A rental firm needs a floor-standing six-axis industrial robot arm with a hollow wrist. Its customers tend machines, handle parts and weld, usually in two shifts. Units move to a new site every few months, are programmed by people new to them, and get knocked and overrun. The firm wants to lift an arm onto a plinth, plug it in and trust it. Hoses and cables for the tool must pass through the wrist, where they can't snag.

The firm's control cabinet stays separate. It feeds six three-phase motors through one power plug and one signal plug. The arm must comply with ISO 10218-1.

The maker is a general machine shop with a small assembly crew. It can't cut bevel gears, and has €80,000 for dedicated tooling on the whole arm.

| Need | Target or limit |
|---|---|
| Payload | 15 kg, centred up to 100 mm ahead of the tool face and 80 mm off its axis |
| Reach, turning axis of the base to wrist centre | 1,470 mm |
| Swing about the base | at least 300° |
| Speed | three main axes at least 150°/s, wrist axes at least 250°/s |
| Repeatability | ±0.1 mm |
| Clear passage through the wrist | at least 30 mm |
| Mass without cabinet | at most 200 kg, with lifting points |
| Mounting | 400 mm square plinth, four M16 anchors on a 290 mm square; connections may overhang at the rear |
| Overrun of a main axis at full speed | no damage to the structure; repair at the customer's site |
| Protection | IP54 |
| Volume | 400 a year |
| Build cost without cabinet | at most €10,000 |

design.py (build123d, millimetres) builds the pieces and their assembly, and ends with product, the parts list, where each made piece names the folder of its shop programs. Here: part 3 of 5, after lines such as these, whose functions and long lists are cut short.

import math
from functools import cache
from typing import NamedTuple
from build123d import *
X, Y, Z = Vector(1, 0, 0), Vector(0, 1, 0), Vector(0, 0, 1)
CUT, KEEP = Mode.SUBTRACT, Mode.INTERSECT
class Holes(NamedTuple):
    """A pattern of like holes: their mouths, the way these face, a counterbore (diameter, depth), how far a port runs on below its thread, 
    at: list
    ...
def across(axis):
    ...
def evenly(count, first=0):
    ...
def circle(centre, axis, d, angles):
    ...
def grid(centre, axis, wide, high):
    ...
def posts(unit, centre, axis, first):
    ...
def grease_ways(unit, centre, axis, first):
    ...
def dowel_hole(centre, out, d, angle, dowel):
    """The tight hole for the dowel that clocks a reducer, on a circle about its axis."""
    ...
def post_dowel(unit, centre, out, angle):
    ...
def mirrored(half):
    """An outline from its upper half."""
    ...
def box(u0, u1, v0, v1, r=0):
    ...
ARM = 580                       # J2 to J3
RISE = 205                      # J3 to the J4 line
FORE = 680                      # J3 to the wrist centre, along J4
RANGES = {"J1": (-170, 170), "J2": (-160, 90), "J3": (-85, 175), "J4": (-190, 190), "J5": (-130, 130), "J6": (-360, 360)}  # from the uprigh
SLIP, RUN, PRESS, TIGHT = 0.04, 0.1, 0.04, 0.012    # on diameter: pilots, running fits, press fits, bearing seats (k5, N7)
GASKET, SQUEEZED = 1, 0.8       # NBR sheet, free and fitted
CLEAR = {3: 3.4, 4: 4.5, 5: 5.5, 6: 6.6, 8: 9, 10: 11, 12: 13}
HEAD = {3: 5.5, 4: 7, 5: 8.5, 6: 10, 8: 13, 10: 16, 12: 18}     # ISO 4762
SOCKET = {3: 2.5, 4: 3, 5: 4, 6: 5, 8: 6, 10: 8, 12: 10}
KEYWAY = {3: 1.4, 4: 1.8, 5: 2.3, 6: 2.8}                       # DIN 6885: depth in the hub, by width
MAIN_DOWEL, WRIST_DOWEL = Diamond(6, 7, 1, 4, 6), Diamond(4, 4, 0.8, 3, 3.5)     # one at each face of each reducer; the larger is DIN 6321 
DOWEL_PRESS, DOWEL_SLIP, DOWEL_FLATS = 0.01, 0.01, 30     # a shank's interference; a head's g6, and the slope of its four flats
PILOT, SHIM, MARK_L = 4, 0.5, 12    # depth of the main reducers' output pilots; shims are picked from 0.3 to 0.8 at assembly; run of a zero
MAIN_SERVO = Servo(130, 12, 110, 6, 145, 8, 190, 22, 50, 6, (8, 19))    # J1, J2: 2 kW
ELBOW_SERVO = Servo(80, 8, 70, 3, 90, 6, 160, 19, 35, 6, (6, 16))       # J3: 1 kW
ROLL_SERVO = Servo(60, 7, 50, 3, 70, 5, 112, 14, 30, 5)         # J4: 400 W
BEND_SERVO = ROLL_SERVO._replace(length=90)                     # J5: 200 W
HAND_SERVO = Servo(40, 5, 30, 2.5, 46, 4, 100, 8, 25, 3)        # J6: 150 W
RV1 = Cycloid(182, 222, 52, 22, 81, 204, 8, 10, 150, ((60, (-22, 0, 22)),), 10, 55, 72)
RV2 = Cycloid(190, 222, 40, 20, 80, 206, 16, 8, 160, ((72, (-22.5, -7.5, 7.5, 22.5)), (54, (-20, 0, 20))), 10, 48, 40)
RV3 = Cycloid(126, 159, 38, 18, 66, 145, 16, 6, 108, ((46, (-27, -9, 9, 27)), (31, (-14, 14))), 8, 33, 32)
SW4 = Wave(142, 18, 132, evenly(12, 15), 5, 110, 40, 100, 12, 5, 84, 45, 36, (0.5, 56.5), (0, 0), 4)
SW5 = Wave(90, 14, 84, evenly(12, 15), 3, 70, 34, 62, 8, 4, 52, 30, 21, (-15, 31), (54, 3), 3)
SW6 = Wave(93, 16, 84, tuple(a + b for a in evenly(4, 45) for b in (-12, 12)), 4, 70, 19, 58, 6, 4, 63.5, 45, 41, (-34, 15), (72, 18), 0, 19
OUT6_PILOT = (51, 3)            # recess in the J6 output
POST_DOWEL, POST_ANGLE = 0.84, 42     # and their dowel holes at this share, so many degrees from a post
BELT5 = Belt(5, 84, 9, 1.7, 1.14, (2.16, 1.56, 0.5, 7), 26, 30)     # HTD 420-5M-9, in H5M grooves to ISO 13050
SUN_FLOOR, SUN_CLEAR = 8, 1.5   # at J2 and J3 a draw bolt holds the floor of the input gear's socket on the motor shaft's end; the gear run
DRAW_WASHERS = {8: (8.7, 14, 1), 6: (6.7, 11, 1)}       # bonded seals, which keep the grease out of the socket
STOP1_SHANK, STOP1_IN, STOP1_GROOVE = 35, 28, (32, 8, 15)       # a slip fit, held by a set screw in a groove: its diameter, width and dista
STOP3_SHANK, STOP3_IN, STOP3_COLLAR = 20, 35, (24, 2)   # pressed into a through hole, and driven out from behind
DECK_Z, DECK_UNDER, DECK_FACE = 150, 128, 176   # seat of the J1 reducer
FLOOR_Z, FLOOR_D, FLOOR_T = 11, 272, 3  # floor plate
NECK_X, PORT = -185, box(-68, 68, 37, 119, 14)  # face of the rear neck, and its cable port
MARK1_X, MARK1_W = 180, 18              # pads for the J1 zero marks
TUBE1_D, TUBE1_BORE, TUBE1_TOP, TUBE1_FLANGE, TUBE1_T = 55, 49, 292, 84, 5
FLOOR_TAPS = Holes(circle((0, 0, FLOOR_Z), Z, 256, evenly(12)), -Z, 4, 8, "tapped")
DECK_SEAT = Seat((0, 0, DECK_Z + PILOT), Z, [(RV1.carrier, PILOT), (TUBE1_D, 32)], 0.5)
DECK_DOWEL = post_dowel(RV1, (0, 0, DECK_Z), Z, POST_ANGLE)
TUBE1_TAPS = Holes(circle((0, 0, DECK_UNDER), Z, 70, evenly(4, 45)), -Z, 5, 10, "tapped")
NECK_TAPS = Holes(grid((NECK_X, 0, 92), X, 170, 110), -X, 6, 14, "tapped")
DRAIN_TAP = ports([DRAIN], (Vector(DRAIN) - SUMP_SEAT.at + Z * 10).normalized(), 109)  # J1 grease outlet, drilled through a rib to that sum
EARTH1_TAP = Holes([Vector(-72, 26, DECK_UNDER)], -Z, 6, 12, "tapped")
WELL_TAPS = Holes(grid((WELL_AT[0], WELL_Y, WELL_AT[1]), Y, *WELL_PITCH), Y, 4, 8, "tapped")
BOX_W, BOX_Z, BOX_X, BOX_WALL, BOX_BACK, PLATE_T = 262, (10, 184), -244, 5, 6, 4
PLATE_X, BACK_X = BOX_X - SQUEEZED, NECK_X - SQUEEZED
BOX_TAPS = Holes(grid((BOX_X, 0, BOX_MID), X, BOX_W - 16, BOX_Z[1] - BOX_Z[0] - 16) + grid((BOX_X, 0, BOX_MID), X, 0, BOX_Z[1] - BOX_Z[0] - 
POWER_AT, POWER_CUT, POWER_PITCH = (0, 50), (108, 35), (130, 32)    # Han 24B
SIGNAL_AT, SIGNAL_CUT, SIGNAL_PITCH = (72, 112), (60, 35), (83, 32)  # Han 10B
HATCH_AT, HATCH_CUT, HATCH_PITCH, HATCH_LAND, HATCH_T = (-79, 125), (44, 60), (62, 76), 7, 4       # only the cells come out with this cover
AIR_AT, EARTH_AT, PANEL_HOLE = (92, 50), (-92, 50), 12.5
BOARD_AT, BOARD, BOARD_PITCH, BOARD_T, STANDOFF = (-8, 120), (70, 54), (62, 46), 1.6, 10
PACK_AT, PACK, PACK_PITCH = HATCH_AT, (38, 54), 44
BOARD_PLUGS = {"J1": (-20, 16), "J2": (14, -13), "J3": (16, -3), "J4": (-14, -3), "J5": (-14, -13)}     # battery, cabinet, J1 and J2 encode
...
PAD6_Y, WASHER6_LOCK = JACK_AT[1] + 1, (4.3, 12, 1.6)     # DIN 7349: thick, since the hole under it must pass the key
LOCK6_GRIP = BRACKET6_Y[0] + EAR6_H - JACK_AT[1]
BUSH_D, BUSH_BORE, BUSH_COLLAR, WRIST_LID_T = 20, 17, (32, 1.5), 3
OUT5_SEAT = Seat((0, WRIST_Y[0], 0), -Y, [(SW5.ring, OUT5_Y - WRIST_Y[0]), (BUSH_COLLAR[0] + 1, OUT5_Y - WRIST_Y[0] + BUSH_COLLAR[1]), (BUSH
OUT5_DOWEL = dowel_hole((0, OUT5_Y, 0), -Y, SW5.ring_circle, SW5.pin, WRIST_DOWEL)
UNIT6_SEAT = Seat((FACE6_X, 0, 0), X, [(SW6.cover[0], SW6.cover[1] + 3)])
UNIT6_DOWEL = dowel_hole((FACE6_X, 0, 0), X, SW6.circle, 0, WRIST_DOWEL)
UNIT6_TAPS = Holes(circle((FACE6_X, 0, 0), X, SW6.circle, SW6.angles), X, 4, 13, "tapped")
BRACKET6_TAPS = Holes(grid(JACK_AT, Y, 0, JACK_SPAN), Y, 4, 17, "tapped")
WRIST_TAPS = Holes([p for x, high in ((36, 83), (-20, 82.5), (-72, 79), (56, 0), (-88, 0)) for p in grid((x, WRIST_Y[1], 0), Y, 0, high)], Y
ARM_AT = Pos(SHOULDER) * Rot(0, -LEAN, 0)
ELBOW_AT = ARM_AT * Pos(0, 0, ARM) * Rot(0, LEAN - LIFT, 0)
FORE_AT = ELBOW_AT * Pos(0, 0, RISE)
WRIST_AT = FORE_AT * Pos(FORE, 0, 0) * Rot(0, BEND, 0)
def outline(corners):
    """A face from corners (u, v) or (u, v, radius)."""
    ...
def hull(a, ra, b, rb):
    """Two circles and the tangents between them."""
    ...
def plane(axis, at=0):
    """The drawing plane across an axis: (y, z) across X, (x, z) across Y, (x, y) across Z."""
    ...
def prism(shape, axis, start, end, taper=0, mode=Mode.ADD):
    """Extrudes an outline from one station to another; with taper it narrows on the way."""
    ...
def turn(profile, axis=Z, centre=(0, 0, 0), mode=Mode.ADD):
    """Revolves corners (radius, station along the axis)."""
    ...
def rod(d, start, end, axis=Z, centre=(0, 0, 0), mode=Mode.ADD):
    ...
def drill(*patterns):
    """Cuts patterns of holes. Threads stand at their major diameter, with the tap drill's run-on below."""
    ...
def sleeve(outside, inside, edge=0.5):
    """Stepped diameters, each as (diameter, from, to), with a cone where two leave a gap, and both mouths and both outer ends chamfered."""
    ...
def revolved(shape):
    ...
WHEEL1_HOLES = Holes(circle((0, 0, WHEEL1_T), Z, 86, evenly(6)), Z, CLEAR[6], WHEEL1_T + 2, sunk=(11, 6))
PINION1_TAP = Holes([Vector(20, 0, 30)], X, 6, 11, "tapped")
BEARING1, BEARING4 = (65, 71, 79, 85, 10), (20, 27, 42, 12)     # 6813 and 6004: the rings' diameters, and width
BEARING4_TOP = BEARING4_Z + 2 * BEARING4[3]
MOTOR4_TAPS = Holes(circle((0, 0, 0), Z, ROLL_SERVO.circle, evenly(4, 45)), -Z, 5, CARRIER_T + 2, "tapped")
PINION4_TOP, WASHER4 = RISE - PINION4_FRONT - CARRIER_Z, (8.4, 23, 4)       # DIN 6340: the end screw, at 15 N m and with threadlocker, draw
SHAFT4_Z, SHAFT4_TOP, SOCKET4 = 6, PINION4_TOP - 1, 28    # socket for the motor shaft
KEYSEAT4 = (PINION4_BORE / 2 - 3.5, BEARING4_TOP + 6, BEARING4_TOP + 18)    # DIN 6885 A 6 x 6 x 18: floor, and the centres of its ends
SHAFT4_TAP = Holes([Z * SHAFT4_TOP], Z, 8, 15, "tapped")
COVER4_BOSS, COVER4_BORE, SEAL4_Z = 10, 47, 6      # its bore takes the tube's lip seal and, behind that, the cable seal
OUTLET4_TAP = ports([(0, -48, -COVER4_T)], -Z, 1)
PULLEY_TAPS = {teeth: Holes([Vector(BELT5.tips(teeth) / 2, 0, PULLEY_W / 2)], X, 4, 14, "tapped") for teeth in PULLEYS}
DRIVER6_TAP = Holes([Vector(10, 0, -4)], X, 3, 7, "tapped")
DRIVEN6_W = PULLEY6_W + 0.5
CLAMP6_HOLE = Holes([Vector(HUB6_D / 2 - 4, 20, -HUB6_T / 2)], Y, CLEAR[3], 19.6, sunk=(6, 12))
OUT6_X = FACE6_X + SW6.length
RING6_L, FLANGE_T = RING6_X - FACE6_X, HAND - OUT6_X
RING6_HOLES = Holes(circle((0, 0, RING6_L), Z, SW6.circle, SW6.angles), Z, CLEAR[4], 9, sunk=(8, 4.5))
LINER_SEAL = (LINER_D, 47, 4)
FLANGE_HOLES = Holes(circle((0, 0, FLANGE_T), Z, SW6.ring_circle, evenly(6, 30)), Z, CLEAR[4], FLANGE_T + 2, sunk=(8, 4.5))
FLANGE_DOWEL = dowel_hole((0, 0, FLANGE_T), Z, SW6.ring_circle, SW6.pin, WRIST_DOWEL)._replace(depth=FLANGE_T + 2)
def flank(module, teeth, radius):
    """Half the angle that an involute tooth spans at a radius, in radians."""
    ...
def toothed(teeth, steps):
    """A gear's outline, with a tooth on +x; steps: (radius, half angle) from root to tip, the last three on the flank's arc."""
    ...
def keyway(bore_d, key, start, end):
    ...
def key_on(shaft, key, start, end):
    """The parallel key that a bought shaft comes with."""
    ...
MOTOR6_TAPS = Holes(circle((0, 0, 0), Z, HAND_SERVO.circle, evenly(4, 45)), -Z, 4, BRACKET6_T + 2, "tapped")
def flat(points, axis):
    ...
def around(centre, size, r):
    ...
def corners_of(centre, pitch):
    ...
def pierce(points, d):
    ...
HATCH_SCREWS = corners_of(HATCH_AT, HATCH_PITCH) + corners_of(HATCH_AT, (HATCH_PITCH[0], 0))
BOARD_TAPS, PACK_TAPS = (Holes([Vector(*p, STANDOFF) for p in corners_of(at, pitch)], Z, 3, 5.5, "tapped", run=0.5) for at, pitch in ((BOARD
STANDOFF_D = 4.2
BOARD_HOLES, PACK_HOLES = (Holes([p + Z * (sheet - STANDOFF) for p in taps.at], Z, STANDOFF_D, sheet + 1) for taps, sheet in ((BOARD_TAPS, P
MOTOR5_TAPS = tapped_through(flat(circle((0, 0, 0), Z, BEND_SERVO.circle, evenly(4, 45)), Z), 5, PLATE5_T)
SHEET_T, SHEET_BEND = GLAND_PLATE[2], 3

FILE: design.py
# The J6 leads are tied to a ramp inside the belt's loop and cross the pulley on its roof; its origin is on the J5 axis
RAMP_T, RAMP_H, RAMP_ANGLE, RAMP_TOP, RAMP_HALF, RAMP_ROOF, RAMP_FOOT = 1.5, 18.5, 30, -40, 12, 28, (14, 17)
RAMP_START, RAMP_LOW = NECK_FROM - FORE, RAMP_TOP - RAMP_H / math.tan(math.radians(RAMP_ANGLE))


def ramp_plan(longer=0):
    """The ramp from above; longer: what unfolding adds between foot and roof."""
    start, (long, half) = RAMP_START - longer, RAMP_FOOT
    with BuildSketch() as plan:
        add(outline(mirrored([(0, RAMP_HALF), (start + long - 1, RAMP_HALF), (start + long - 1, half, 2), (start, half, 2)])))
        Circle(RAMP_ROOF)
        Circle(BUSH_D / 2 + 0.5, mode=CUT)
        with Locations(*[(p.X - FORE - longer, p.Z) for p in RAMP_TAPS.at]):
            Circle(CLEAR[4] / 2, mode=CUT)
    return plan.face()


def make_j5_lead_ramp():
    t, back, end = RAMP_T, RAMP_T * math.tan(math.radians(RAMP_ANGLE / 2)), RAMP_ROOF + 1
    with BuildPart() as ramp:
        prism([(RAMP_START, 0), (RAMP_LOW, 0, 2 * t), (RAMP_TOP, RAMP_H, t), (end, RAMP_H), (end, RAMP_H + t), (RAMP_TOP - back, RAMP_H + t, 2 * t), (RAMP_LOW - back, t, t), (RAMP_START, t)], Y, -end, end)
        prism(ramp_plan(), Z, -1, RAMP_H + t + 1, mode=KEEP)
    return ramp.part


def make_j5_motor_plate():
    with BuildPart() as plate:
        prism(mirrored([(35, 46, 5), (16, 46, 2), (16, 31.5, 3), (-12, 31.5, 3), (-12, 46, 2), (-31, 46, 5)]), Z, 0, PLATE5_T)
        pierce([(0, 0)], BEND_SERVO.pilot + 0.4)
        for x, z in flat(LEDGE_TAPS.at, Y):
            prism(hull((x - MOTOR5_X - 2, z), CLEAR[5] / 2, (x - MOTOR5_X + 2, z), CLEAR[5] / 2), Z, -1, PLATE5_T + 1, mode=CUT)
        drill(MOTOR5_TAPS)
    return plate.part


def make_belt_gasket():
    with BuildPart() as gasket:
        prism(mirrored([(FORE + 59, 53, 45), (FORE - 40, 53, 20), (FORE - 56, 43, 20), (570, 57, 100), (SEAM_X + 0.6, 65, 1)]), Z, 0, GASKET)
        prism(mirrored([(FORE + 34, 33, 24), (582, 33, 6), (576, 48, 8), (511, 48, 6)]), Z, -1, 2, mode=CUT)
        pierce(flat(RIM_TAPS.at, Y), CLEAR[4])
    return gasket.part


def make_forearm_gasket():
    with BuildPart() as gasket:
        prism(around((HATCH5_X, 0), HATCH5, 13), Z, 0, GASKET)
        prism(around((HATCH5_X, 0), HATCH5_CUT, 12), Z, -1, 2, mode=CUT)
        pierce(flat(HATCH5_TAPS.at, Y), CLEAR[4])
    return gasket.part


def make_forearm_cover():
    with BuildPart() as cover:
        prism(around((HATCH5_X, 0), HATCH5, 13), Z, 0, HATCH5_T)
        pierce(flat(HATCH5_TAPS.at, Y), CLEAR[4])
        pierce(OUTLETS, PANEL_HOLE)
    return cover.part


def make_wrist_gasket():
    with BuildPart() as gasket:
        prism(WRIST_SIDE, Z, 0, GASKET)
        prism(WRIST_ROOM, Z, -1, 2, mode=CUT)
        pierce(flat(WRIST_TAPS.at, Y), CLEAR[3])
    return gasket.part


def make_wrist_cover():
    with BuildPart() as cover:
        prism(WRIST_SIDE, Z, 0, WRIST_LID_T)
        pierce(flat(WRIST_TAPS.at, Y), CLEAR[3])
    return cover.part


# ================================================================ Bought units
def servo_section(motor, size):
    """A motor's square, relieved at the corners for its screws."""
    half, r = size / 2, HEAD[motor.screw] / 2 + 1.5
    notch = motor.circle / 2 / math.sqrt(2) - r
    corner = [(half, notch, 1), (notch, notch, min(r, half - notch - 1.5)), (notch, half, 1)]
    return [(*tuple(Vector(u, v).rotate(Axis.Z, a))[:2], edge) for a in evenly(4) for u, v, edge in corner]


def lead(motor, which):
    """Where the power or the encoder lead leaves its plug, and which way."""
    big, f = motor.frame > 60, motor.frame
    z = -motor.length * (0.68 if which == "power" else 0.9)
    if big:
        return Vector(0.2 * f, 0.64 * f, z), X
    return Vector(f * (0.13 if which == "power" else -0.13), f / 2 + 5.5, z + 9), Z


def plug(motor, which):
    at, way = lead(motor, which)
    if way == X:
        d = motor.frame * (0.2 if which == "power" else 0.15)
        rod(d, motor.frame * 0.35, at.Y + d / 2, Y, (0, 0, at.Z))
        rod(d - 3, 0, at.X, X, (0, at.Y, at.Z))
    else:
        prism(box(at.X - 5.5, at.X + 5.5, motor.frame * 0.35, at.Y + 5, 2), Z, at.Z - 17, at.Z)


@cache
def make_stator(motor):
    end = -0.56 * motor.length
    with BuildPart() as stator:
        prism(around((0, 0), (motor.frame, motor.frame), motor.frame / 10), Z, -motor.flange, 0)
        prism(servo_section(motor, motor.frame - 0.4), Z, end, -motor.flange)
        turn([(0, 0), ((motor.pilot - SLIP) / 2, 0), ((motor.pilot - SLIP) / 2, motor.pilot_h - 0.5), (motor.pilot / 2 - 0.5, motor.pilot_h), (0, motor.pilot_h)])
        rod(motor.shaft + RUN, end, motor.pilot_h, mode=CUT)
        rod(0.5 * motor.frame + 1, end + 5, -motor.flange - 4, mode=CUT)
        drill(Holes(circle((0, 0, 0), Z, motor.circle, evenly(4, 45)), Z, CLEAR[motor.screw], motor.flange + 0.5))
    return stator.part


@cache
def make_brake(motor):
    with BuildPart() as brake:
        prism(servo_section(motor, motor.frame - 1), Z, -0.8 * motor.length, -0.56 * motor.length)
        plug(motor, "power")
        rod(motor.shaft + 1, -motor.length, 0, mode=CUT)
        rod(0.6 * motor.frame + 1, -0.64 * motor.length - 0.3, -0.6 * motor.length + 0.3, mode=CUT)
    return brake.part


@cache
def make_encoder(motor):
    r = motor.circle / 2 - HEAD[motor.screw] / 2 - 2
    with BuildPart() as encoder:
        turn([(0, -motor.length), (min(r, 0.49 * motor.frame), -motor.length, motor.frame / 16), (min(r, 0.49 * motor.frame), -0.8 * motor.length), (0, -0.8 * motor.length)])
        plug(motor, "encoder")
        rod(motor.shaft + 1, -0.9 * motor.length, 0, mode=CUT)
        rod(0.4 * motor.frame + 1, -0.9 * motor.length - 1, -0.86 * motor.length + 1, mode=CUT)
    return encoder.part


def shaft_tap(motor):
    return Holes([Z * motor.shaft_l], Z, *motor.end_tap, "tapped")


@cache
def make_rotor(motor):
    r, long = (motor.shaft - SLIP / 2) / 2, motor.length
    with BuildPart() as rotor:
        turn([(0, -0.9 * long), (r, -0.9 * long), (r, motor.shaft_l - 0.5), (r - 0.5, motor.shaft_l), (0, motor.shaft_l)])
        rod(0.5 * motor.frame, -0.56 * long + 5 + RUN, -motor.flange - 4 - RUN)     # magnets
        rod(0.6 * motor.frame, -0.64 * long, -0.6 * long)                           # brake disc
        rod(0.4 * motor.frame, -0.9 * long, -0.88 * long)                           # code disc
        key_on(motor.shaft, motor.key, motor.pilot_h + 4, motor.shaft_l - 2)
        if motor.end_tap:
            drill(shaft_tap(motor))
    return rotor.part


def layers(unit):
    """Stations in a cycloidal reducer: top of the output plate, height of a disc, underside of the hold plate, planets, bearing wall."""
    low, high = round(0.3 * unit.length), round(0.66 * unit.length)
    return low, (high - low - 3) / 2, high, unit.length - 12, (unit.body - unit.carrier) / 5


def centre_bore(unit):
    return SLEEVE_D + RUN if unit is RV1 else unit.sun + 2 * SUN_CLEAR


def slip(hole, dowel):
    """A reducer's own hole for a dowel's head."""
    return hole._replace(d=dowel.head + SLIP / 2, depth=dowel.high + 0.5)


def seal_z(unit):
    return unit.flange_at + unit.flange_t + 3.5


@cache
def make_case(unit):
    low, _, high, planets, wall = layers(unit)
    r, inside, top, seal = (unit.body - SLIP) / 2, unit.carrier / 2 + 0.5, unit.flange_at + unit.flange_t, seal_z(unit)
    with BuildPart() as case:
        turn([(inside, PILOT + 2), (r - 1, PILOT + 2), (r, PILOT + 3), (r, unit.flange_at), (unit.flange / 2, unit.flange_at), (unit.flange / 2, top), (r, top), (r, seal - 1.4), (unit.body / 2 - 1.5, seal - 1.4), (unit.body / 2 - 1.5, seal + 1.4),
              (r, seal + 1.4), (r, unit.length - 1), (r - 1, unit.length), (inside, unit.length)])
        for z in (low - 12, high):
            rod(unit.carrier + 2 * wall, z, z + 12, mode=CUT)
        pierce([(*p, unit.flange_at + 10) for p in flat(circle((0, 0, 0), Z, unit.circle, evenly(unit.count)), Z)], CLEAR[unit.screw])
        drill(slip(dowel_hole((0, 0, top), Z, unit.circle, 180 / unit.count, MAIN_DOWEL), MAIN_DOWEL))
    return case.part


@cache
def make_main_bearing(unit):
    with BuildPart() as ring:
        turn(box((unit.carrier - 4 + RUN) / 2, unit.carrier / 2 + layers(unit)[4], 0, 12))
    return ring.part


def crank_places(unit):
    return circle((0, 0, 0), Z, 2 * unit.crank, evenly(3, 60))


@cache
def make_carrier(unit):
    low, _, high, planets, _ = layers(unit)
    r = (unit.carrier - SLIP) / 2
    with BuildPart() as carrier:
        turn([(0, 0), (r - 0.5, 0), (r, 0.5), (r, low - 12 - RUN), (r - 2, low - 12 - RUN), (r - 2, low), (0, low)])
        turn([(0, high), (r - 2, high), (r - 2, high + 12 + RUN), (r, high + 12 + RUN), (r, max(planets, high + 14)), (0, max(planets, high + 14))])
        for p in circle((0, 0, 0), Z, 2 * unit.crank, evenly(3)):
            rod(unit.carrier / 6, low, high, Z, p)
        for p in crank_places(unit):
            rod(unit.carrier / 10, low - 10, unit.length, Z, p, CUT)
        rod(centre_bore(unit), low - 8, unit.length, mode=CUT)
        for p in grease_ways(unit, (0, 0, 0), Z, 0):
            rod(6, -1, low + 1, Z, p, CUT)
        if unit is RV1:
            rod(TUBE1_D + 1, -1, low, mode=CUT)
        drill(post_taps(unit), slip(post_dowel(unit, (0, 0, 0), -Z, POST_ANGLE), MAIN_DOWEL))
    return carrier.part


def post_taps(unit):
    return Holes(posts(unit, (0, 0, 0), Z, 0), -Z, unit.post_screw, 16, "tapped", run=1)


def planet_z(unit):
    return max(layers(unit)[3], layers(unit)[2] + 14) + 0.5


@cache
def make_crank(unit):
    low, disc, high, _, _ = layers(unit)
    with BuildPart() as crank:
        rod(unit.carrier / 10, low - 10, planet_z(unit))
        for z, throw in ((low + 1, 1), (high - 1 - disc, -1)):
            rod(unit.carrier / 7, z, z + disc, Z, (throw, 0, 0))
        rod(2 * unit.crank - unit.sun - 1, planet_z(unit), unit.length - 2)     # planet
    return crank.part


@cache
def make_disc(unit, throw):
    lobes, r = 39, unit.carrier / 2 - 1
    with BuildPart() as disc:
        with BuildSketch():
            with Locations((throw, 0)):
                Circle(r)
                with PolarLocations(r + 0.8, lobes):
                    Circle(r / 20, mode=CUT)
                Circle(centre_bore(unit) / 2 + 2, mode=CUT)
            with Locations(*[p + X * throw for p in crank_places(unit)]):
                Circle(unit.carrier / 14, mode=CUT)
            with PolarLocations(unit.crank, 3):
                Circle(unit.carrier / 12 + 2, mode=CUT)
        extrude(amount=layers(unit)[1])
    return disc.part


SLEEVE_TAPS = Holes([p + Z * (WHEEL1_AT - DECK_Z - WHEEL1_T) for p in WHEEL1_HOLES.at], Z, 6, 8, "tapped", run=0.5)


@cache
def make_input_gear(unit, motor=None, motor_z=0):
    """The sun gear: a socket for the motor's shaft or, in the hollow reducer, a sleeve with a flange for the J1 wheel."""
    with BuildPart() as gear:
        if motor:
            d, r, floor, mouth = motor.end_tap[0], unit.sun / 2, motor_z - motor.shaft_l, motor_z - motor.pilot_h - 2
            sunk = (DRAW_WASHERS[d][1] + 2, d + 3)
            nose = floor - SUN_FLOOR - sunk[1]
            turn([(0, nose), (r - 2, nose), (r, nose + 7), (r, mouth - 1), (r - 1, mouth), (0, mouth)])     # the cone leads it through the lip seal
            rod(motor.shaft, floor, motor_z, mode=CUT)
            keyway(motor.shaft, motor.key, floor + 2, motor_z)
            drill(Holes([Z * nose], -Z, CLEAR[d], floor - nose, sunk=sunk))
        else:
            rod(SLEEVE_D - SLIP, layers(unit)[0] - 8 + RUN, planet_z(unit))
            rod(unit.sun, planet_z(unit), WHEEL1_AT - DECK_Z - 8)
            rod(102, WHEEL1_AT - DECK_Z - 8, WHEEL1_AT - DECK_Z)
            rod(SLEEVE_D + 1 - SLIP, WHEEL1_AT - DECK_Z, WHEEL1_AT - DECK_Z + WHEEL1_T + 2)
            rod(SLEEVE_D + TIGHT, WHEEL1_AT - DECK_Z, SLEEVE_TOP - DECK_Z)
            rod(TUBE1_D + 2, 0, 200, mode=CUT)
            drill(SLEEVE_TAPS)
    return gear.part


CUP6_Z, CAM_W = -11.5, 9     # the mouth of the J6 cup; width of a cam with its flexible bearing


def hat(unit):
    return round(0.4 * unit.flange_t)


def flange_holes(unit):
    pierce(flat(circle((0, 0, 0), Z, unit.circle, unit.angles), Z), CLEAR[unit.screw])
    pierce([(unit.circle / 2, 0)], WRIST_DOWEL.head + SLIP / 2)


def make_wave_flange(unit):
    """The flexspline with its brim or, in the cup-type unit, the circular spline with the cover that holds the shaft's rear bearing."""
    d, h = unit.cover
    with BuildPart() as flange:
        rod(unit.flange - SLIP, 0, hat(unit))
        if h:
            turn([(0, -h), (d / 2 - 0.8, -h), ((d - SLIP) / 2, 0.8 - h), ((d - SLIP) / 2, 0), (0, 0)])
        if unit is SW6:
            rod(unit.cup + 0.6, CUP6_Z - 0.5, hat(unit), mode=CUT)
        else:
            turn(box(unit.cup / 2 - 0.8, unit.cup / 2, hat(unit), unit.length - 3))
        rod(unit.shaft + RUN, -h - 1, hat(unit), mode=CUT)
        flange_holes(unit)
    return flange.part


@cache
def make_cross_roller(unit):
    r, middle = (unit.ring + RUN) / 2, (hat(unit) + unit.flange_t) / 2
    with BuildPart() as ring:
        turn([(r, hat(unit)), ((unit.flange - SLIP) / 2, hat(unit)), ((unit.flange - SLIP) / 2, unit.flange_t), (r, unit.flange_t), (r, middle + 2), (r + 2, middle + 2), (r + 2, middle - 2), (r, middle - 2)])
        flange_holes(unit)
    return ring.part


def ring_taps(unit):
    return Holes(circle((0, 0, unit.length), Z, unit.ring_circle, evenly(unit.ring_count, 180 / unit.ring_count)), Z, unit.ring_screw, min(12, unit.length - 11), "tapped", run=0.5)


def make_wave_ring(unit):
    """The cross roller's inner ring, with the circular spline in it or, in the cup-type unit, the flexspline on it."""
    r, middle, inside, shaft = (unit.ring - SLIP) / 2, (hat(unit) + unit.flange_t) / 2, unit.cup / 2, (unit.shaft + RUN) / 2
    with BuildPart() as ring:
        turn([(shaft, hat(unit) + 0.2), (r, hat(unit) + 0.2), (r, middle - 1.9), (r + 1.9, middle - 1.9), (r + 1.9, middle + 1.9), (r, middle + 1.9), (r, unit.length - 0.5), (r - 0.5, unit.length), (shaft, unit.length)])
        if unit is SW6:
            turn(box(inside - 0.8, inside, CUP6_Z, middle))
            rod(OUT6_PILOT[0], unit.length - OUT6_PILOT[1], unit.length, mode=CUT)
        else:
            rod(unit.cup + 0.6, 0, unit.length - 2.5, mode=CUT)
        drill(ring_taps(unit), slip(dowel_hole((0, 0, unit.length), Z, unit.ring_circle, unit.pin, WRIST_DOWEL), WRIST_DOWEL))
    return ring.part


def make_wave_generator(unit):
    (start, end), cam = unit.shaft_z, CUP6_Z if unit is SW6 else unit.length - 4 - CAM_W
    with BuildPart() as generator:
        rod(unit.shaft - SLIP / 2, start, end)
        rod(unit.shaft + 6, min(cam, hat(unit) + RUN), max(cam + CAM_W, hat(unit)))
        rod(unit.cup - 1.8, cam, cam + CAM_W)
        if unit.key:
            key_on(unit.shaft, unit.key, *((unit.length + 2, end - 2) if start > 0 else (start + 1, start + 10)))
        rod(unit.bore, start - 1, end + 1, mode=CUT)
    return generator.part


WHEEL4_TAP = Holes([Vector(31, 0, 36.5)], X, 5, 11, "tapped", run=0.5)
WHEEL4_LIP = OUT4_X - SW4.shaft_z[1] - SHIM - APEX_X    # the teeth's thrust holds this lip on a shim at the end of the reducer's shaft


@cache
def make_bevel_gear(teeth):
    """A Zerol bevel gear, with its apex at the origin and its back toward +z."""
    wheel, m = teeth == BEVEL_WHEEL, BEVEL_M
    cone = math.atan(teeth / (BEVEL_PINION if wheel else BEVEL_WHEEL))
    slant, virtual = m * math.hypot(BEVEL_PINION, BEVEL_WHEEL) / 2, teeth / math.cos(cone)
    heel = lambda h: (slant * math.sin(cone) + h * math.cos(cone), slant * math.cos(cone) - h * math.sin(cone))
    toe = lambda h: tuple(v * (1 - BEVEL_FACE / slant) for v in heel(h))
    steps = lambda z: [(z * heel(h)[0] / heel(h)[1], flank(m, virtual, m * virtual / 2 + h) / math.cos(cone)) for h in (-1.25 * m, 0, 1.15 * m)]
    if wheel:
        hub, front, back = WHEEL4_TAP.at[0].X, WHEEL4_FRONT, OUT4_X - SW4.length - 1 - APEX_X
        inside = [(hub, back), (SW4.shaft / 2, back), (SW4.shaft / 2, WHEEL4_LIP), (SW4.bore / 2 + 0.5, WHEEL4_LIP), (SW4.bore / 2 + 0.5, front)]
    else:
        hub, front, back = 16, PINION4_FRONT, RISE - CARRIER_Z - BEARING4_TOP
        inside = [(hub, back - 1), (BEARING4[1] / 2 - 0.2, back - 1), (BEARING4[1] / 2 - 0.2, back), (PINION4_BORE / 2, back), (PINION4_BORE / 2, front)]
    with BuildPart() as gear:
        loft([plane(Z, z) * toothed(teeth, steps(z)) for z in (toe(m)[1] - 1, back + 1)], ruled=True)
        turn([(toe(-2 * m)[0], front), toe(m), heel(m), heel(-2.5 * m), (hub, heel(-2.5 * m)[1]), *inside], mode=KEEP)
        if wheel:
            keyway(SW4.shaft, SW4.key, WHEEL4_LIP + 1, back)
            drill(WHEEL4_TAP)
        else:
            keyway(PINION4_BORE, PINION4_KEY, front, back)
    return gear.part


def make_belt(size):
    """A belt's back, with the driven pulley at the origin and the driver toward -x."""
    loop = lambda more: hull((-size.centres, 0), size.tips(size.driver) / 2 + more, (0, 0), size.tips(size.driven) / 2 + more)
    with BuildPart() as belt:
        prism(loop(size.back), Z, -size.wide / 2, size.wide / 2)
        prism(loop(0.03), Z, -size.wide, size.wide, mode=CUT)
    return belt.part


# ================================================================ Standard parts
def hexagon(flats):
    return [(p.X, p.Y) for p in circle((0, 0, 0), Z, flats / math.cos(math.radians(30)), evenly(6))]


@cache
def make_screw(standard, d, length):
    r, head = d / 2, HEAD[d] / 2
    with BuildPart() as screw:
        tip = [(0, -length), (r - min(0.12 * d, 0.6), -length), (r, min(0.12 * d, 0.6) - length), (r, 0)]
        if standard == "ISO4762":
            turn(tip + [(head, 0), (head, 0.9 * d), (head - 0.09 * d, d), (0, d)])
            prism(hexagon(SOCKET[d]), Z, 0.45 * d, d, mode=CUT)
        elif standard == "ISO7380":
            turn(tip + [(0.95 * d, 0), (0.95 * d, 0.08 * d), (0.7 * d, 0.42 * d), (0.39 * d, 0.55 * d), (0, 0.55 * d)])
            prism(hexagon(SOCKET[d] - 0.5), Z, 0.2 * d, d, mode=CUT)
        else:
            turn(tip + [(0, 0)])
            prism(hexagon(d / 2), Z, -min(length / 2.5, d / 2), 0, mode=CUT)
    return screw.part


@cache
def make_ring(inside, outside, high):
    """A bearing's ring, a washer or a buffer."""
    with BuildPart() as ring:
        turn(box(inside / 2, outside / 2, 0, high))
    return ring.part


@cache
def make_dowel(dowel):
    """Its head stands on z = 0 and is relieved along x: it clocks a reducer, and leaves the centring to the pilot."""
    land = dowel.land / 2
    waist = land + dowel.head / 2 * math.tan(math.radians(DOWEL_FLATS))
    with BuildPart() as pin:
        revolved(sleeve([(dowel.shank, -dowel.long, 0), (dowel.head - DOWEL_SLIP, 0, dowel.high)], None, dowel.shank / 10))
        for way in (1, -1):
            prism([(way * x, y) for x, y in mirrored([(waist, 0), (land, dowel.head / 2), (dowel.head, dowel.head / 2)])], Z, 0, dowel.high, mode=CUT)
    return pin.part


def make_key():
    r = (PINION4_KEY - SLIP / 2) / 2
    with BuildPart() as key:
        prism(hull((0, KEYSEAT4[1]), r, (0, KEYSEAT4[2]), r), X, KEYSEAT4[0], KEYSEAT4[0] + PINION4_KEY)
    return key.part


def make_circlip(inside, outside, high):
    with BuildPart() as clip:
        add(make_ring(inside, outside, high))
        prism(box(0, outside, -4, 4), Z, -1, high + 1, mode=CUT)
    return clip.part


def make_hose_clamp():
    with BuildPart() as clamp:
        prism(around((0, 0), (10, CLAMP_PITCH + 10), 3), Z, 0, CLAMP_T)
        for y in (-4, 4):
            prism(hull((y, 0), 3, (y, 3), 3), X, -6, 6, mode=CUT)
        pierce(corners_of((0, 0), (0, CLAMP_PITCH)), CLEAR[4])
    return clamp.part


STANDOFF_TAP = BOARD_TAPS._replace(at=[Z * STANDOFF])


@cache
def make_standoff():
    """A blind self-clinching standoff; its head lies flush in the sheet."""
    with BuildPart() as post:
        rod(STANDOFF_D, 0, STANDOFF)
        drill(STANDOFF_TAP)
    return post.part


LUG_T, LUG_END, STUD_L, NUT6, WASHER6 = 0.8, Vector(19, 0, 2.8), 15, (10, 5.2), (6.4, 12, 1.6)


def make_earth_stud():
    """A self-clinching stud, M6; its head lies flush in the plate."""
    with BuildPart() as stud:
        turn([(0, 0), (3, 0), (3, STUD_L - 0.6), (2.4, STUD_L), (0, STUD_L)])
    return stud.part


@cache
def make_earth_lug():
    with BuildPart() as lug:
        prism(hull((0, 0), 6, (12, 0), 2.8), Z, 0, LUG_T)
        rod(2 * LUG_END.Z - 0.2, 11, LUG_END.X, X, Z * LUG_END.Z)
        rod(WASHER6[0], -1, 2, mode=CUT)
    return lug.part


@cache
def make_seal(shaft, outside, high):
    """A radial shaft seal; its lip is drawn as it presses."""
    r, out = shaft / 2, outside / 2
    with BuildPart() as seal:
        turn([(r + 0.5, high), (r + 0.5, high / 2), (r - 0.2, high / 4), (r + 0.6, 0.3), (r + 1.5, 0.3), (r + 1.5, high - 1.2), (out - 1.2, high - 1.2), (out - 1.2, 0), (out, 0), (out, high)])
    return seal.part


@cache
def make_o_ring(inside):
    with BuildPart() as ring:
        Torus(inside / 2 + 1, 1)
    return ring.part


@cache
def make_screw_plug():
    """DIN 906, M12 x 1.5: it seals in its thread."""
    with BuildPart() as stopper:
        turn([(0, -10), (5.4, -10), (6, -9.4), (6, 0), (0, 0)])
        prism(hexagon(6), Z, -5, 1, mode=CUT)
    return stopper.part


@cache
def make_blanking_plug():
    with BuildPart() as stopper:
        turn([(0, -12), (11.8, -12), (12.6, -10), (12.6, -1.5), (10.5, -1.5), (10.5, -10), (0, -10)])
    return stopper.part


TRUNKS = {"power": (13, (-5.5, -3)), "encoder": (9, (7, -3.5)), "air": (6, (4, 5)), "tool": (6, (-3, 8.5)), "earth": (4, (10, 4.5))}     # diameter, and place in a gland
CONDUIT_D, GLAND_GRIP, GLAND_L, GLAND_NUT = 31, 8, 26, (36, 5)
GLAND_THREAD = Holes([Vector()], Z, 32, 9, fine=1.5)


@cache
def make_gland():
    """It clamps and bonds the end of a conduit, and its rubber insert grips the lines; the sheet's face is at z = 0."""
    with BuildPart() as gland:
        prism(hexagon(GLAND_NUT[0] + 4), Z, 0, 6)
        turn([(0, -GLAND_THREAD.depth), (GLAND_THREAD.d / 2, -GLAND_THREAD.depth), (GLAND_THREAD.d / 2, 0), (CONDUIT_D / 2 + 3.5, 0), (CONDUIT_D / 2 + 3.5, GLAND_L, 2), (0, GLAND_L)])
        rod(CONDUIT_D + 2 * RUN, GLAND_GRIP, GLAND_L, mode=CUT)
        rod(GLAND_THREAD.d - 5, -GLAND_THREAD.depth, 0, mode=CUT)
        for d, at in TRUNKS.values():
            pierce([at], d)
    return gland.part


LANES = {"power": (13, (-6, -14)), "encoder": (9, (8, -15)), "air": (6, (0, -1)), "tool": (6, (-2, 18)), "earth": (4, (8, -3)),
         "J1 power": (13, (-12.5, 7)), "J1 encoder": (6, (-17.5, -6)), "J2 power": (13, (11, 10)), "J2 encoder": (6, (16, -5))}  # in the J1 tube
LANES4 = {name: (d, at) for (name, d), at in zip({"air": 6, "J5 encoder": 5, "J5 power": 6, "J6 encoder": 4.5, "J6 power": 4.5, "tool": 5}.items(), flat(circle((0, 0, 0), Z, 18, evenly(6, 30)), Z))}  # in the J4 tube


def make_cable_seal(bore_d, long, lanes, way=1):
    """It grips the harness and seals the mouth of a cable tube; it goes in along z, or against it."""
    r = bore_d / 2
    with BuildPart() as seal:
        turn([(u, way * z) for u, z in ((0, -3), (r + 3, -3), (r + 3, 0), (r + 1.3, 0), (r + 1.3, long - 3), (r - 1, long), (0, long))])
        for d, at in lanes.values():
            pierce([at], d)
    return seal.part


@cache
def make_socket(cut, pitch):
    """A heavy-duty bulkhead socket with its locking lever; the panel's face is at z = 0."""
    with BuildPart() as socket:
        prism(around((0, 0), (pitch[0] + 10, pitch[1] + 11), 4), Z, 0, 4)
        prism(around((0, 0), (cut[0] + 10, cut[1] + 6), 5), Z, 4, 24)
        prism(around((0, 0), (cut[0] + 2, cut[1] - 2), 3), Z, 10, 24, mode=CUT)
        prism(around((0, 0), (cut[0] - 4, cut[1] - 6), 3), Z, -24, 20)
        prism(around((0, cut[1] / 2 + 5), (cut[0] - 20, 6), 2), Z, 12, 20)
        pierce(corners_of((0, 0), pitch), CLEAR[4])
    return socket.part


def make_socket_gasket(cut, pitch):
    with BuildPart() as gasket:
        prism(around((0, 0), (pitch[0] + 10, pitch[1] + 11), 4), Z, 0, GASKET)
        prism(around((0, 0), cut, 3), Z, -1, 2, mode=CUT)
        pierce(corners_of((0, 0), pitch), CLEAR[4])
    return gasket.part


@cache
def make_panel_fitting(passage):
    """A bulkhead fitting with an M12 x 1 shank: an air coupling or a round socket."""
    with BuildPart() as fitting:
        prism(hexagon(17), Z, 0, 4)
        rod(12, -12, 16)
        rod(passage, 4 if passage > 7 else -13, 17, mode=CUT)
    return fitting.part


@cache
def make_nut(d, flats, high):
    with BuildPart() as nut:
        prism(hexagon(flats), Z, 0, high)
        rod(d, -1, high + 1, mode=CUT)
    return nut.part


def make_battery_pack():
    with BuildPart() as pack:
        prism(around((0, 0), PACK, 3), Z, 0, 2)
        for x in (-11, 11):
            prism(box(x - 5.5, x + 5.5, -25, 25), Z, 2, 6)
            rod(14.5, -25.2, 25.2, Y, (x, 0, 9.5))
        pierce(corners_of((0, 0), (0, PACK_PITCH)), CLEAR[3])
    return pack.part


# The junction's plugs, each 16 across, as (where it leaves the box, which way), from the middle of the box's back
PLUG_D, JUNCTION_GLAND = 16, (Vector(-JUNCTION[0] / 2, JUNCTION[2] / 2, 13), -X)
JUNCTION_PLUGS = {**{name: (Vector(x, y, JUNCTION[1] / 2), Z) for name, (x, y) in zip(LANES4, ((-30, 11), (-30, 33), (0, 11), (0, 33), (30, 11), (30, 33)))},
                  **{f"J3 {which}": (Vector(-JUNCTION[0] / 2, y, -22), -X) for which, y in (("power", 11), ("encoder", 33))},
                  **{f"J4 {which}": (Vector(x, JUNCTION[2] / 2, -JUNCTION[1] / 2), -Z) for which, x in (("power", 36), ("encoder", 8))}}
JUNCTION_HOLES = Holes(grid((0, JUNCTION[2], 0), Y, *JUNCTION_PITCH), Y, CLEAR[4], JUNCTION[2] + 1, sunk=(8, 6))


def make_junction():
    with BuildPart() as junction:
        prism(around((0, 0), JUNCTION, 5), Y, 0, JUNCTION[2])
        for at, way in JUNCTION_PLUGS.values():
            rod(PLUG_D, 0, PLUG_D, way, at)
        rod(CONDUIT_D + 7, 0, GLAND_L, *JUNCTION_GLAND[::-1])
        rod(CONDUIT_D + 2 * RUN, GLAND_GRIP, GLAND_L, *JUNCTION_GLAND[::-1], CUT)
        drill(JUNCTION_HOLES)
    return junction.part


# ================================================================ Where the pieces stand
def frame(origin, z, x=None):
    return Plane(origin, x_dir=x or across(z)[0], z_dir=z).location


def clocked(origin, axis, angle):
    return frame(origin, axis, circle((0, 0, 0), axis, 2, [angle])[0])


def lying(link, axis, at):
    """A flat piece's place, with its underside at a station."""
    return link * plane(axis, at).location


def on_holes(holes, link, lift=0):
    return [link * frame(p + holes.out * lift, holes.out) for p in holes.at]


def point(link, *xyz):
    return (link * Pos(*xyz)).position


def heading(link, way):
    return point(link, way) - link.position


FLOOR, BEHIND = Location(), Pos(0, 0, -SQUEEZED)     # BEHIND: from a fitting to the panel under its gasket
CARRIER1_AT, CASE1_AT, CENTRE1_AT = Pos(0, 0, DECK_Z), clocked((0, 0, DECK_Z), Z, 22.5), frame((0, 0, DECK_Z), Z, -Y)
WHEEL1_PLACE, PINION1_AT = frame((0, 0, WHEEL1_AT), Z, -Y), frame((0, MOTOR1_Y, WHEEL1_AT - 1), Z, -Y)

MOTOR1_AT, MOTOR2_AT, MOTOR3_AT = frame(MOTOR1_SEAT.at, -Z, -Y), frame(MOTOR2_SEAT.at, -Y, Z), ELBOW_AT * frame(MOTOR3_SEAT.at, -Y, Z)
CARRIER2_AT, CASE2_AT, INPUT2_AT = ARM_AT * clocked(Y * OUT2_Y, Y, POSTS2), clocked(SHOULDER + Y * OUT2_Y, Y, 6), frame(SHOULDER + Y * OUT2_Y, Y, Z)
CARRIER3_AT, CASE3_AT, INPUT3_AT = ARM_AT * clocked((0, OUT3_Y, ARM), Y, POSTS3), ELBOW_AT * clocked(Y * OUT3_Y, Y, 11.25), ELBOW_AT * frame(Y * OUT3_Y, Y, Z)
UNIT4_AT, WHEEL4_AT, PINION4_AT = FORE_AT * frame(X * OUT4_X, -X, -Z), FORE_AT * frame(X * APEX_X, X, -Z), FORE_AT * frame(X * APEX_X, -Z, -X)
SHAFT4_AT, MOTOR4_AT = (ELBOW_AT * frame((APEX_X, 0, CARRIER_Z), Z, x) for x in (-X, -Y))
COVER4_AT = lying(FORE_AT, X, DRUM4_X[0])
UNIT5_AT, OUT5_AT, MOTOR5_AT = FORE_AT * frame((FORE, BACK5_Y, 0), Y), WRIST_AT * frame(Y * BACK5_Y, Y), FORE_AT * frame((MOTOR5_X, LEDGE_Y, 0), -Y)
DRIVER_AT, DRIVEN_AT = FORE_AT * frame((MOTOR5_X, BELT_Y + PULLEY_W / 2, 0), -Y), FORE_AT * frame((FORE, BELT_Y - PULLEY_W / 2, 0), Y, -X)     # their flanges guide the belt from opposite sides
UNIT6_AT, FLANGE_AT = (lying(WRIST_AT, X, x) for x in (FACE6_X, OUT6_X))
MOTOR6_AT, BRACKET6_AT = (WRIST_AT * frame((MOTOR6_X, MOTOR6_Y, 0), X, x) for x in (Y, -Z))
DRIVER6_AT, DRIVEN6_AT = MOTOR6_AT * Pos(0, 0, PULLEY6_X - MOTOR6_X), WRIST_AT * frame(X * (PULLEY6_X + DRIVEN6_W), -X)
PANEL_X = PLATE_X - PLATE_T
PANEL_AT, BATTERY_AT = lying(FLOOR, X, PANEL_X), lying(FLOOR, X, PANEL_X - SQUEEZED - HATCH_T)
BOARD_PLACE, PACK_PLACE = PANEL_AT * Pos(*BOARD_AT, STANDOFF), BATTERY_AT * Pos(*PACK_AT, STANDOFF)
POWER_PLACE, SIGNAL_PLACE, INLET_PLACE = (frame((PANEL_X - SQUEEZED, *at), -X, -Y) for at in (POWER_AT, SIGNAL_AT, AIR_AT))
OUTLET_PLACES = [FORE_AT * frame((x, HATCH5_Y + HATCH5_T + 2 * SQUEEZED, z), Y) for x, z in OUTLETS]
PLATE_PLACES = [ARM_AT * frame((x, GLAND_Y, z), Y) for x, z in GLANDS]
GLAND_PLACES = [place * Pos(0, 0, SHEET_T) for place in (Pos(GLAND1_AT), *PLATE_PLACES)]
JUNCTION_PLACE = ELBOW_AT * Pos(JUNCTION_AT)
STOP1_PLACE, STOP_PLACES, STOP3_PLACE = frame(STOP1_AT, -Z), on_holes(STOP2_HOLES, FLOOR), on_holes(STOP3_HOLE, ELBOW_AT, -STOP3_COLLAR[1])[0]
MAIN_DOWELS = [(DECK_DOWEL, DECK_SEAT.at, FLOOR), (CASE1_DOWEL, CASE1_SEAT.at, FLOOR), (CASE2_DOWEL, CASE2_SEAT.at, FLOOR),
               (OUT2_DOWEL, OUT2_SEAT.at, ARM_AT), (OUT3_DOWEL, OUT3_SEAT.at, ARM_AT), (CASE3_DOWEL, CASE3_SEAT.at, ELBOW_AT)]
WRIST_DOWELS = [(RING4_DOWEL, RING4_SEAT.at, ELBOW_AT), (ROOT_DOWEL, ROOT_SEAT.at, FORE_AT), (UNIT5_DOWEL, UNIT5_SEAT.at, FORE_AT),
                (OUT5_DOWEL, OUT5_SEAT.at, WRIST_AT), (UNIT6_DOWEL, UNIT6_SEAT.at, WRIST_AT), (FLANGE_DOWEL._replace(out=-Z), (0, 0, 0), FLANGE_AT * Pos(0, 0, -FLANGE_T))]
PLUG_TAPS = [(DRAIN_TAP, FLOOR), (SIDE_TAP, FLOOR), (GREASE1_TAP, FLOOR), (OUTLET2_TAP, FLOOR), (GREASE2_TAP, ARM_AT), (OUTLET3_TAP, ARM_AT), (DRUM_TAP, ELBOW_AT), (GREASE3_TAP, ELBOW_AT), (OUTLET4_TAP, COVER4_AT)]
EARTH_PLACE = frame((PLATE_X, *EARTH_AT), X, Z)
LUG_PLACES = [place * stacked for place, angle in ((EARTH_PLACE, 225), (frame(EARTH1_TAP.at[0], -Z, Y), 180), (ARM_AT * frame(EARTH2_AT, Y, -Z), 270))
              for stacked in (Location(), Pos(0, 0, LUG_T) * Rot(0, 0, angle))]     # two lugs each on the plate's stud, the base's screw and the upper arm's screw
SEALS = {"J1 seal": (TUBE1_D, 70, 8), "J2 seal": (RV2.sun, 55, 8), "J3 seal": (RV3.sun, 42, 7), "J4 pinion seal": (25, 37, 7), "J4 tube seal": (TUBE4_D, COVER4_BORE, 7), "J6 liner seal": LINER_SEAL}


class Screws(NamedTuple):
    """Like screws on one body, with the way they come from."""
    body: str
    standard: str
    d: int
    length: int
    places: list
    out: Vector


def screws(body, length, taps, grip, link=FLOOR, standard="ISO4762"):
    """Screws that go into a pattern of tapped holes, through so much work."""
    return Screws(body, standard, taps.d, length, on_holes(taps, link, grip), heading(link, taps.out))


def set_screw(body, length, tap, tip, link):
    """A set screw whose tip stands so far from its gear's axis."""
    return screws(body, length, tap, tip + length - tap.at[0].dot(tap.out), link, "ISO4026")


def key_top(shaft, key):
    return shaft / 2 + KEYWAY[key] - 0.2


def draw_bolt(body, length, motor, link):
    return screws(body, length, shaft_tap(motor), SUN_FLOOR + DRAW_WASHERS[motor.end_tap[0]][2], link)


def panel_taps(at, pitch):
    return Holes(grid((PANEL_X, *at), X, *pitch), -X, 4, PLATE_T)


SCREWS = {
    "Floor screw": screws("base", 10, FLOOR_TAPS, SQUEEZED + FLOOR_T, standard="ISO7380"),
    "Deck screw": screws("base", 35, post_taps(RV1), DECK_Z - DECK_UNDER, CARRIER1_AT),
    "J1 tube screw": screws("base", 12, TUBE1_TAPS, TUBE1_T),
    "Well cover screw": screws("base", 8, WELL_TAPS, LID_T, standard="ISO7380"),
    "Box screw": screws("base", 16, NECK_TAPS._replace(at=NECK_TAPS.at[:2]), BOX_BACK),
    "Tie bar screw": screws("base", 20, NECK_TAPS._replace(at=NECK_TAPS.at[2:]), BOX_BACK + SHEET_T),
    "Connector plate screw": screws("base", 12, BOX_TAPS, BOX_X - PANEL_X),
    "Power socket screw": screws("base", 10, panel_taps(POWER_AT, POWER_PITCH), SQUEEZED + 4),
    "Signal socket screw": screws("base", 10, panel_taps(SIGNAL_AT, SIGNAL_PITCH), SQUEEZED + 4),
    "Base earth screw": screws("base", 12, EARTH1_TAP, 2 * LUG_T),
    "Battery cover screw": screws("base", 10, Holes([Vector(PANEL_X, *p) for p in HATCH_SCREWS], -X, 4, PLATE_T), SQUEEZED + HATCH_T),
    "Board screw": screws("base", 6, BOARD_TAPS, BOARD_T, PANEL_AT),
    "Battery screw": screws("base", 6, PACK_TAPS, 2, BATTERY_AT),
    "J1 case screw": screws("turret", 35, CASE1_TAPS, RV1.flange_t),
    "J1 stop screw": screws("turret", 25, STOP1_TAP, STOP1_AT[0] + STOP1_GROOVE[0] / 2 + 25 - MARK1_X, standard="ISO4026"),
    "J1 wheel screw": screws("J1 centre gear", 20, SLEEVE_TAPS, WHEEL1_T - WHEEL1_HOLES.sunk[1], CENTRE1_AT),
    "J1 pinion screw": set_screw("J1 rotor", 6, PINION1_TAP, key_top(MAIN_SERVO.shaft, MAIN_SERVO.key), PINION1_AT),
    "J1 motor screw": screws("turret", 25, MOTOR1_TAPS, MAIN_SERVO.flange),
    "Turret lid screw": screws("turret", 8, LID_TAPS, LID_T, standard="ISO7380"),
    "Harness bracket screw": screws("turret", 10, BRACKET1_TAPS, SHEET_T),
    "J1 cap screw": screws("turret", 10, CAP1_TAPS, CAP1_T),
    "J2 case screw": screws("turret", 30, CASE2_TAPS, RV2.flange_t),
    "J2 motor screw": screws("turret", 25, MOTOR2_TAPS, MAIN_SERVO.flange),
    "J2 draw bolt": draw_bolt("J2 rotor", 25, MAIN_SERVO, MOTOR2_AT),
    "J2 output screw": screws("upper arm", 40, post_taps(RV2), OUT2_Y - DISH2_Y + WASHER_PLATE_T, CARRIER2_AT),
    "Harness plate screw": screws("upper arm", 8, GLAND_TAPS, SHEET_T, ARM_AT),
    "Arm earth screw": screws("upper arm", 12, EARTH2_TAP, 2 * LUG_T, ARM_AT),
    "J3 output screw": screws("upper arm", 45, post_taps(RV3), OUT3_Y - DISH3_Y + WASHER_PLATE_T, CARRIER3_AT),
    "J3 case screw": screws("elbow", 30, CASE3_TAPS, RV3.flange_t, ELBOW_AT),
    "J3 motor screw": screws("elbow", 18, MOTOR3_TAPS, ELBOW_SERVO.flange, ELBOW_AT),
    "J3 draw bolt": draw_bolt("J3 rotor", 20, ELBOW_SERVO, MOTOR3_AT),
    "Plug guard screw": screws("elbow", 10, GUARD_TAPS, GUARD_T, ELBOW_AT),
    "Junction screw": screws("elbow", 45, JUNCTION_TAPS, JUNCTION[2] - JUNCTION_HOLES.sunk[1], ELBOW_AT),
    "J4 ring screw": screws("elbow", 20, ring_taps(SW4), OUT4_X - SW4.length - WALL4_X, UNIT4_AT),
    "Elbow cover screw": screws("elbow", 12, COVER4_TAPS, COVER4_T, ELBOW_AT),
    "J4 carrier screw": screws("elbow", 18, CARRIER_TAPS, CARRIER_T + SHIM, ELBOW_AT),
    "J4 motor screw": screws("elbow", 16, MOTOR4_TAPS, ROLL_SERVO.flange, SHAFT4_AT),
    "J4 pinion screw": screws("J4 rotor", 16, SHAFT4_TAP, PINION4_TOP + WASHER4[2] - SHAFT4_TOP, SHAFT4_AT),
    "J4 wheel screw": set_screw("J4 input", 6, WHEEL4_TAP, key_top(SW4.shaft, SW4.key), WHEEL4_AT),
    "J4 output screw": screws("forearm", 30, ROOT_TAPS, SW4.flange_t, FORE_AT),
    "J5 unit screw": screws("forearm", 20, UNIT5_TAPS, SW5.flange_t, FORE_AT),
    "J5 motor screw": screws("forearm", 12, MOTOR5_TAPS._replace(out=-Z), PLATE5_T + BEND_SERVO.flange, MOTOR5_AT),
    "J5 plate screw": screws("forearm", 12, LEDGE_TAPS, PLATE5_T, FORE_AT),
    "J5 motor pulley screw": set_screw("J5 rotor", 6, PULLEY_TAPS[BELT5.driver], key_top(BEND_SERVO.shaft, BEND_SERVO.key), DRIVER_AT),
    "J5 input pulley screw": set_screw("J5 input", 4, PULLEY_TAPS[BELT5.driven], key_top(SW5.shaft, SW5.key), DRIVEN_AT),
    "Lead ramp screw": screws("forearm", 8, RAMP_TAPS, RAMP_T, FORE_AT),
    "Hose clamp screw": screws("forearm", 14, CLAMP_TAPS, CLAMP_T, FORE_AT),
    "Belt cover screw": screws("forearm", 16, NOSE_HOLES._replace(d=4), -NOSE_HOLES.sunk[1], FORE_AT),
    "Wrist cap screw": screws("forearm", 25, CAP_HOLES._replace(d=4), -CAP_HOLES.sunk[1], FORE_AT),
    "Forearm cover screw": screws("forearm", 10, HATCH5_TAPS, SQUEEZED + HATCH5_T, FORE_AT),
    "J5 output screw": screws("wrist", 16, ring_taps(SW5), 6, OUT5_AT),
    "Wrist ring screw": screws("wrist", 30, UNIT6_TAPS, RING6_L - RING6_HOLES.sunk[1], WRIST_AT),
    "J6 motor screw": screws("wrist", 12, MOTOR6_TAPS, HAND_SERVO.flange, BRACKET6_AT),
    "J6 bracket screw": screws("wrist", 45, BRACKET6_TAPS, LOCK6_GRIP + WASHER6_LOCK[2], WRIST_AT),
    "Wrist cover screw": screws("wrist", 10, WRIST_TAPS, SQUEEZED + WRIST_LID_T, WRIST_AT),
    "J6 motor pulley screw": set_screw("J6 rotor", 4, DRIVER6_TAP, key_top(HAND_SERVO.shaft, HAND_SERVO.key), DRIVER6_AT),
    "J6 clamp screw": screws("J6 input", 16, CLAMP6_HOLE._replace(d=3), -CLAMP6_HOLE.sunk[1], DRIVEN6_AT),
    "Flange screw": screws("flange", 12, ring_taps(SW6), FLANGE_T - FLANGE_HOLES.sunk[1], UNIT6_AT),
}


def fitted(name):
    row = SCREWS[name]
    return [place * make_screw(row.standard, row.d, row.length) for place in row.places]


def main_bearings(unit, case):
    return [case * Pos(0, 0, z) * make_main_bearing(unit) for z in (layers(unit)[0] - 12, layers(unit)[2])]


def cranks(unit, carrier):
    return [carrier * Pos(p) * make_crank(unit) for p in crank_places(unit)]


def disc_at(unit, throw):
    low, disc, high, _, _ = layers(unit)
    return Pos(0, 0, low + 1 if throw > 0 else high - 1 - disc)


def dowels(rows, dowel):
    """Each is pressed in with its relief toward its reducer's axis."""
    return [link * frame(hole.at[0], hole.out, hole.out.cross(hole.at[0] - Vector(axis)).cross(hole.out)) * make_dowel(dowel) for hole, axis, link in rows]


def clusters(carrier, wall):
    return [carrier * Rot(0, 0, a) * Pos(0, 0, -wall - WASHER_PLATE_T) for a in evenly(3)]


def draw_washer(motor, link):
    return link * Pos(0, 0, motor.shaft_l + SUN_FLOOR) * make_ring(*DRAW_WASHERS[motor.end_tap[0]])


def nut_behind(fitting, sheet):
    return fitting * BEHIND * Pos(0, 0, -sheet - 6) * make_nut(12, 18, 6)


# ================================================================ The product's tables
COUNT = {**{name: len(row.places) for name, row in SCREWS.items()}, **{f"J{j} {part}": n for j in (1, 2, 3) for part, n in (("main bearing", 2), ("crank", 3))},
         "Standoff": len(BOARD_HOLES.at + PACK_HOLES.at), "Harness plate": 2, "Blanking plug": 2, "Stop pin": 2, "Buffer": 2, "J6 jack bush": 2, "J6 bracket washer": 2, "J2 washer plate": 3, "J3 washer plate": 3}
CYCLOID_PARTS = ("case", "main bearing", "carrier", "crank", "first disc", "second disc", "input gear")
WAVE_PARTS = ("flexspline", "cross roller ring", "circular spline", "wave generator")
CUP_PARTS = ("circular spline", "cross roller ring", "flexspline", "wave generator")
MOTOR_PARTS = ("stator", "brake", "encoder", "rotor")


def copies(*names):
    """Every copy of the pieces named; a name with a number is that copy."""
    return [copy for name in names for copy in ([name] if name[-1].isdigit() else [f"{name}-{k + 1}" for k in range(COUNT.get(name, 1))])]


def parts(joint, names, copy=""):
    return [f"{joint} {name}{copy}" for name in names]


def numbered(name, *numbers):
    return [f"{name}-{k}" for k in numbers]


def threads(holes, male=False):
    return [{"male": male, "d": holes.d, "pitch": holes.pitch, "from": p, "to": p - holes.out * holes.depth} for p in holes.at]


def made(name, material, finish, taps=None):
    return {name: {"folder": name.lower().replace(" ", "_"), "material": material, "finish": finish, **({"threads": taps} if taps else {})}}


def bought(name, finish, material, grams, taps=None):
    return {"bought": name, "finish": finish, "material": material, "grams": grams, **({"threads": taps} if taps else {})}


def cycloid(joint, name, unit, grams):
    taps = {"carrier": threads(post_taps(unit)), "input gear": threads(SLEEVE_TAPS) * (unit is RV1)}
    return {f"{joint} {part}": bought(name, "white paint" if part == "case" else "steel", "steel", g, taps.get(part)) for part, g in zip(CYCLOID_PARTS, grams)}


def wave(joint, name, unit, grams, names=WAVE_PARTS):
    return {f"{joint} {part}": bought(name, "steel", "steel", g, threads(ring_taps(unit)) * (part == names[2])) for part, g in zip(names, grams)}


def servo(joint, name, grams, end_tap=None):
    taps = {"rotor": end_tap and threads(end_tap)}
    return {f"{joint} {part}": bought(f"AC servo motor {name}, with 24 V brake and absolute encoder", "steel" if part == "rotor" else "#35363a paint", "steel", g, taps.get(part)) for part, g in zip(MOTOR_PARTS, grams)}


def hinge(name, on, moves, link, at, axis, pose=None):
    span = {} if pose is None else {"range": [end - pose for end in RANGES[name]]}
    return {"name": name, "type": "hinge", "on": on, "moves": moves, "at": point(link, at), "axis": heading(link, axis), **span}


def put(*names, way=None, travel=60, link=FLOOR):
    return {"put": [copy for name in names for copy in ([name] if name[0] == "@" else copies(name))], **({"from": heading(link, way), "travel": travel} if way else {})}


def put_along(name, link, *moves):
    return {**put(name), "path": [heading(link, move) for move in moves]}


def screw_in(name, beyond=10):
    return put(name, way=SCREWS[name].out, travel=SCREWS[name].length + beyond)


def fit_input_gear(joint, motor):
    return group(f"{joint} motor", put(*motor), put(f"{joint} input gear", way=-Y), put(f"{joint} bonded seal", way=-Y), screw_in(f"{joint} draw bolt", 22))


def fit_gland(k, holder, way):
    return group(f"gland {k}", put(holder), put(f"Gland-{k}", way=way), put(f"Gland nut-{k}", way=-way))


def group(name, *steps):
    return {"group": name, "steps": list(steps)}


# ================================================================ Cables
def cable(d, *runs, finish="black rubber"):
    """A cable along runs of (body, corner, corner, ...), each corner bent to a little over three diameters."""
    stops = [(body, Vector(p)) for body, *corners in runs for p in corners]
    ways = [(q - p).normalized() for (_, p), (_, q) in zip(stops, stops[1:])]
    through = [[*stops[0], ways[0]]]
    for (body, p), a, b in zip(stops[1:], ways, ways[1:]):
        reach = 3.2 * d * math.tan(math.radians(a.get_angle(b)) / 2)
        through += [[body, p - a * reach, a], [body, p + b * reach, b]] if reach > 0.3 else [[body, p, a]]
    return {"d": d, "finish": finish, "through": through + [[*stops[-1], ways[-1]]]}


def run(body, link, *corners):
    return (body, *(point(link, p) for p in corners))


def into(body, link, motor, which, straight):
    """The last straight of a lead, into a motor's plug."""
    at, way = lead(motor, which)
    return run(body, link, at + way * straight, at)


def board_plug(name):
    return point(BOARD_PLACE, *BOARD_PLUGS[name], BOARD_T + 7)


def up_j1(name, top, *start):
    """From a plug in the connector box, past the tie bar, round a bight and up the J1 tube. It is free to twist all the way from the bar to the seal in the cap."""
    lane, (_, y, z) = LANES[name][1], start[-1]
    bight = math.copysign(88, y) + 0.6 * y
    return (("base", *start, (-146, y, z), (0.7 * abs(bight - y) - 146, bight, z), (lane[0], bight, z), (*lane, z), (*lane, DECK_UNDER + 8)),
            ("turret", (*lane, TUBE1_TOP), (*lane, top)))


def from_socket(y):
    return [(SOCKET_X, y, POWER_AT[1])]


def from_board(name, y, z):
    at = board_plug(name)
    return [at, at + X * 12, (NECK_X - 4, y, z)]


def trunk(name, start, depth):
    """A trunk of the harness, where it lies outside the conduits: from the base to the turret's gland, and through the arm's hollow, so deep."""
    d, at = TRUNKS[name]
    first, low, high = GLAND_PLACES
    return [cable(d, *up_j1(name, TOP_Z + CAP1_H + 16, *start), run("turret", first, (*at, -26), (*at, GLAND_GRIP))),
            cable(d, run("upper arm", low, (*at, GLAND_GRIP), (*at, -SHEET_T - depth)), run("upper arm", high, (*at, -SHEET_T - depth), (*at, GLAND_GRIP)))]


def from_gland(body, k, straight):
    return run(body, GLAND_PLACES[k], Z * GLAND_GRIP, Z * straight)


def from_junction(name, straight):
    at, way = JUNCTION_PLUGS[name]
    return run("elbow", JUNCTION_PLACE, at + way * PLUG_D, at + way * (PLUG_D + straight))


def backward(route):
    return (route[0], *route[:0:-1])


def from_lug(k, straight):
    return point(LUG_PLACES[k], LUG_END), point(LUG_PLACES[k], LUG_END + X * straight)


def earth_way(body, k, depth):
    """The earth lead's last straight, up its own way in a gland."""
    return run(body, GLAND_PLACES[k], *((*TRUNKS["earth"][1], z) for z in (depth, GLAND_GRIP)))


def through_j4(name, straight, x):
    """From the top of the junction, behind the drum, and along the J4 tube."""
    lane = Vector(0, *LANES4[name][1]) + Z * RISE
    return from_junction(name, straight), run("elbow", ELBOW_AT, (x, DRUM4_R + 20, lane.Z), lane + X * x, lane + X * TUBE4_X[0]), run("forearm", ELBOW_AT, lane + X * (TUBE4_X[1] + 30))
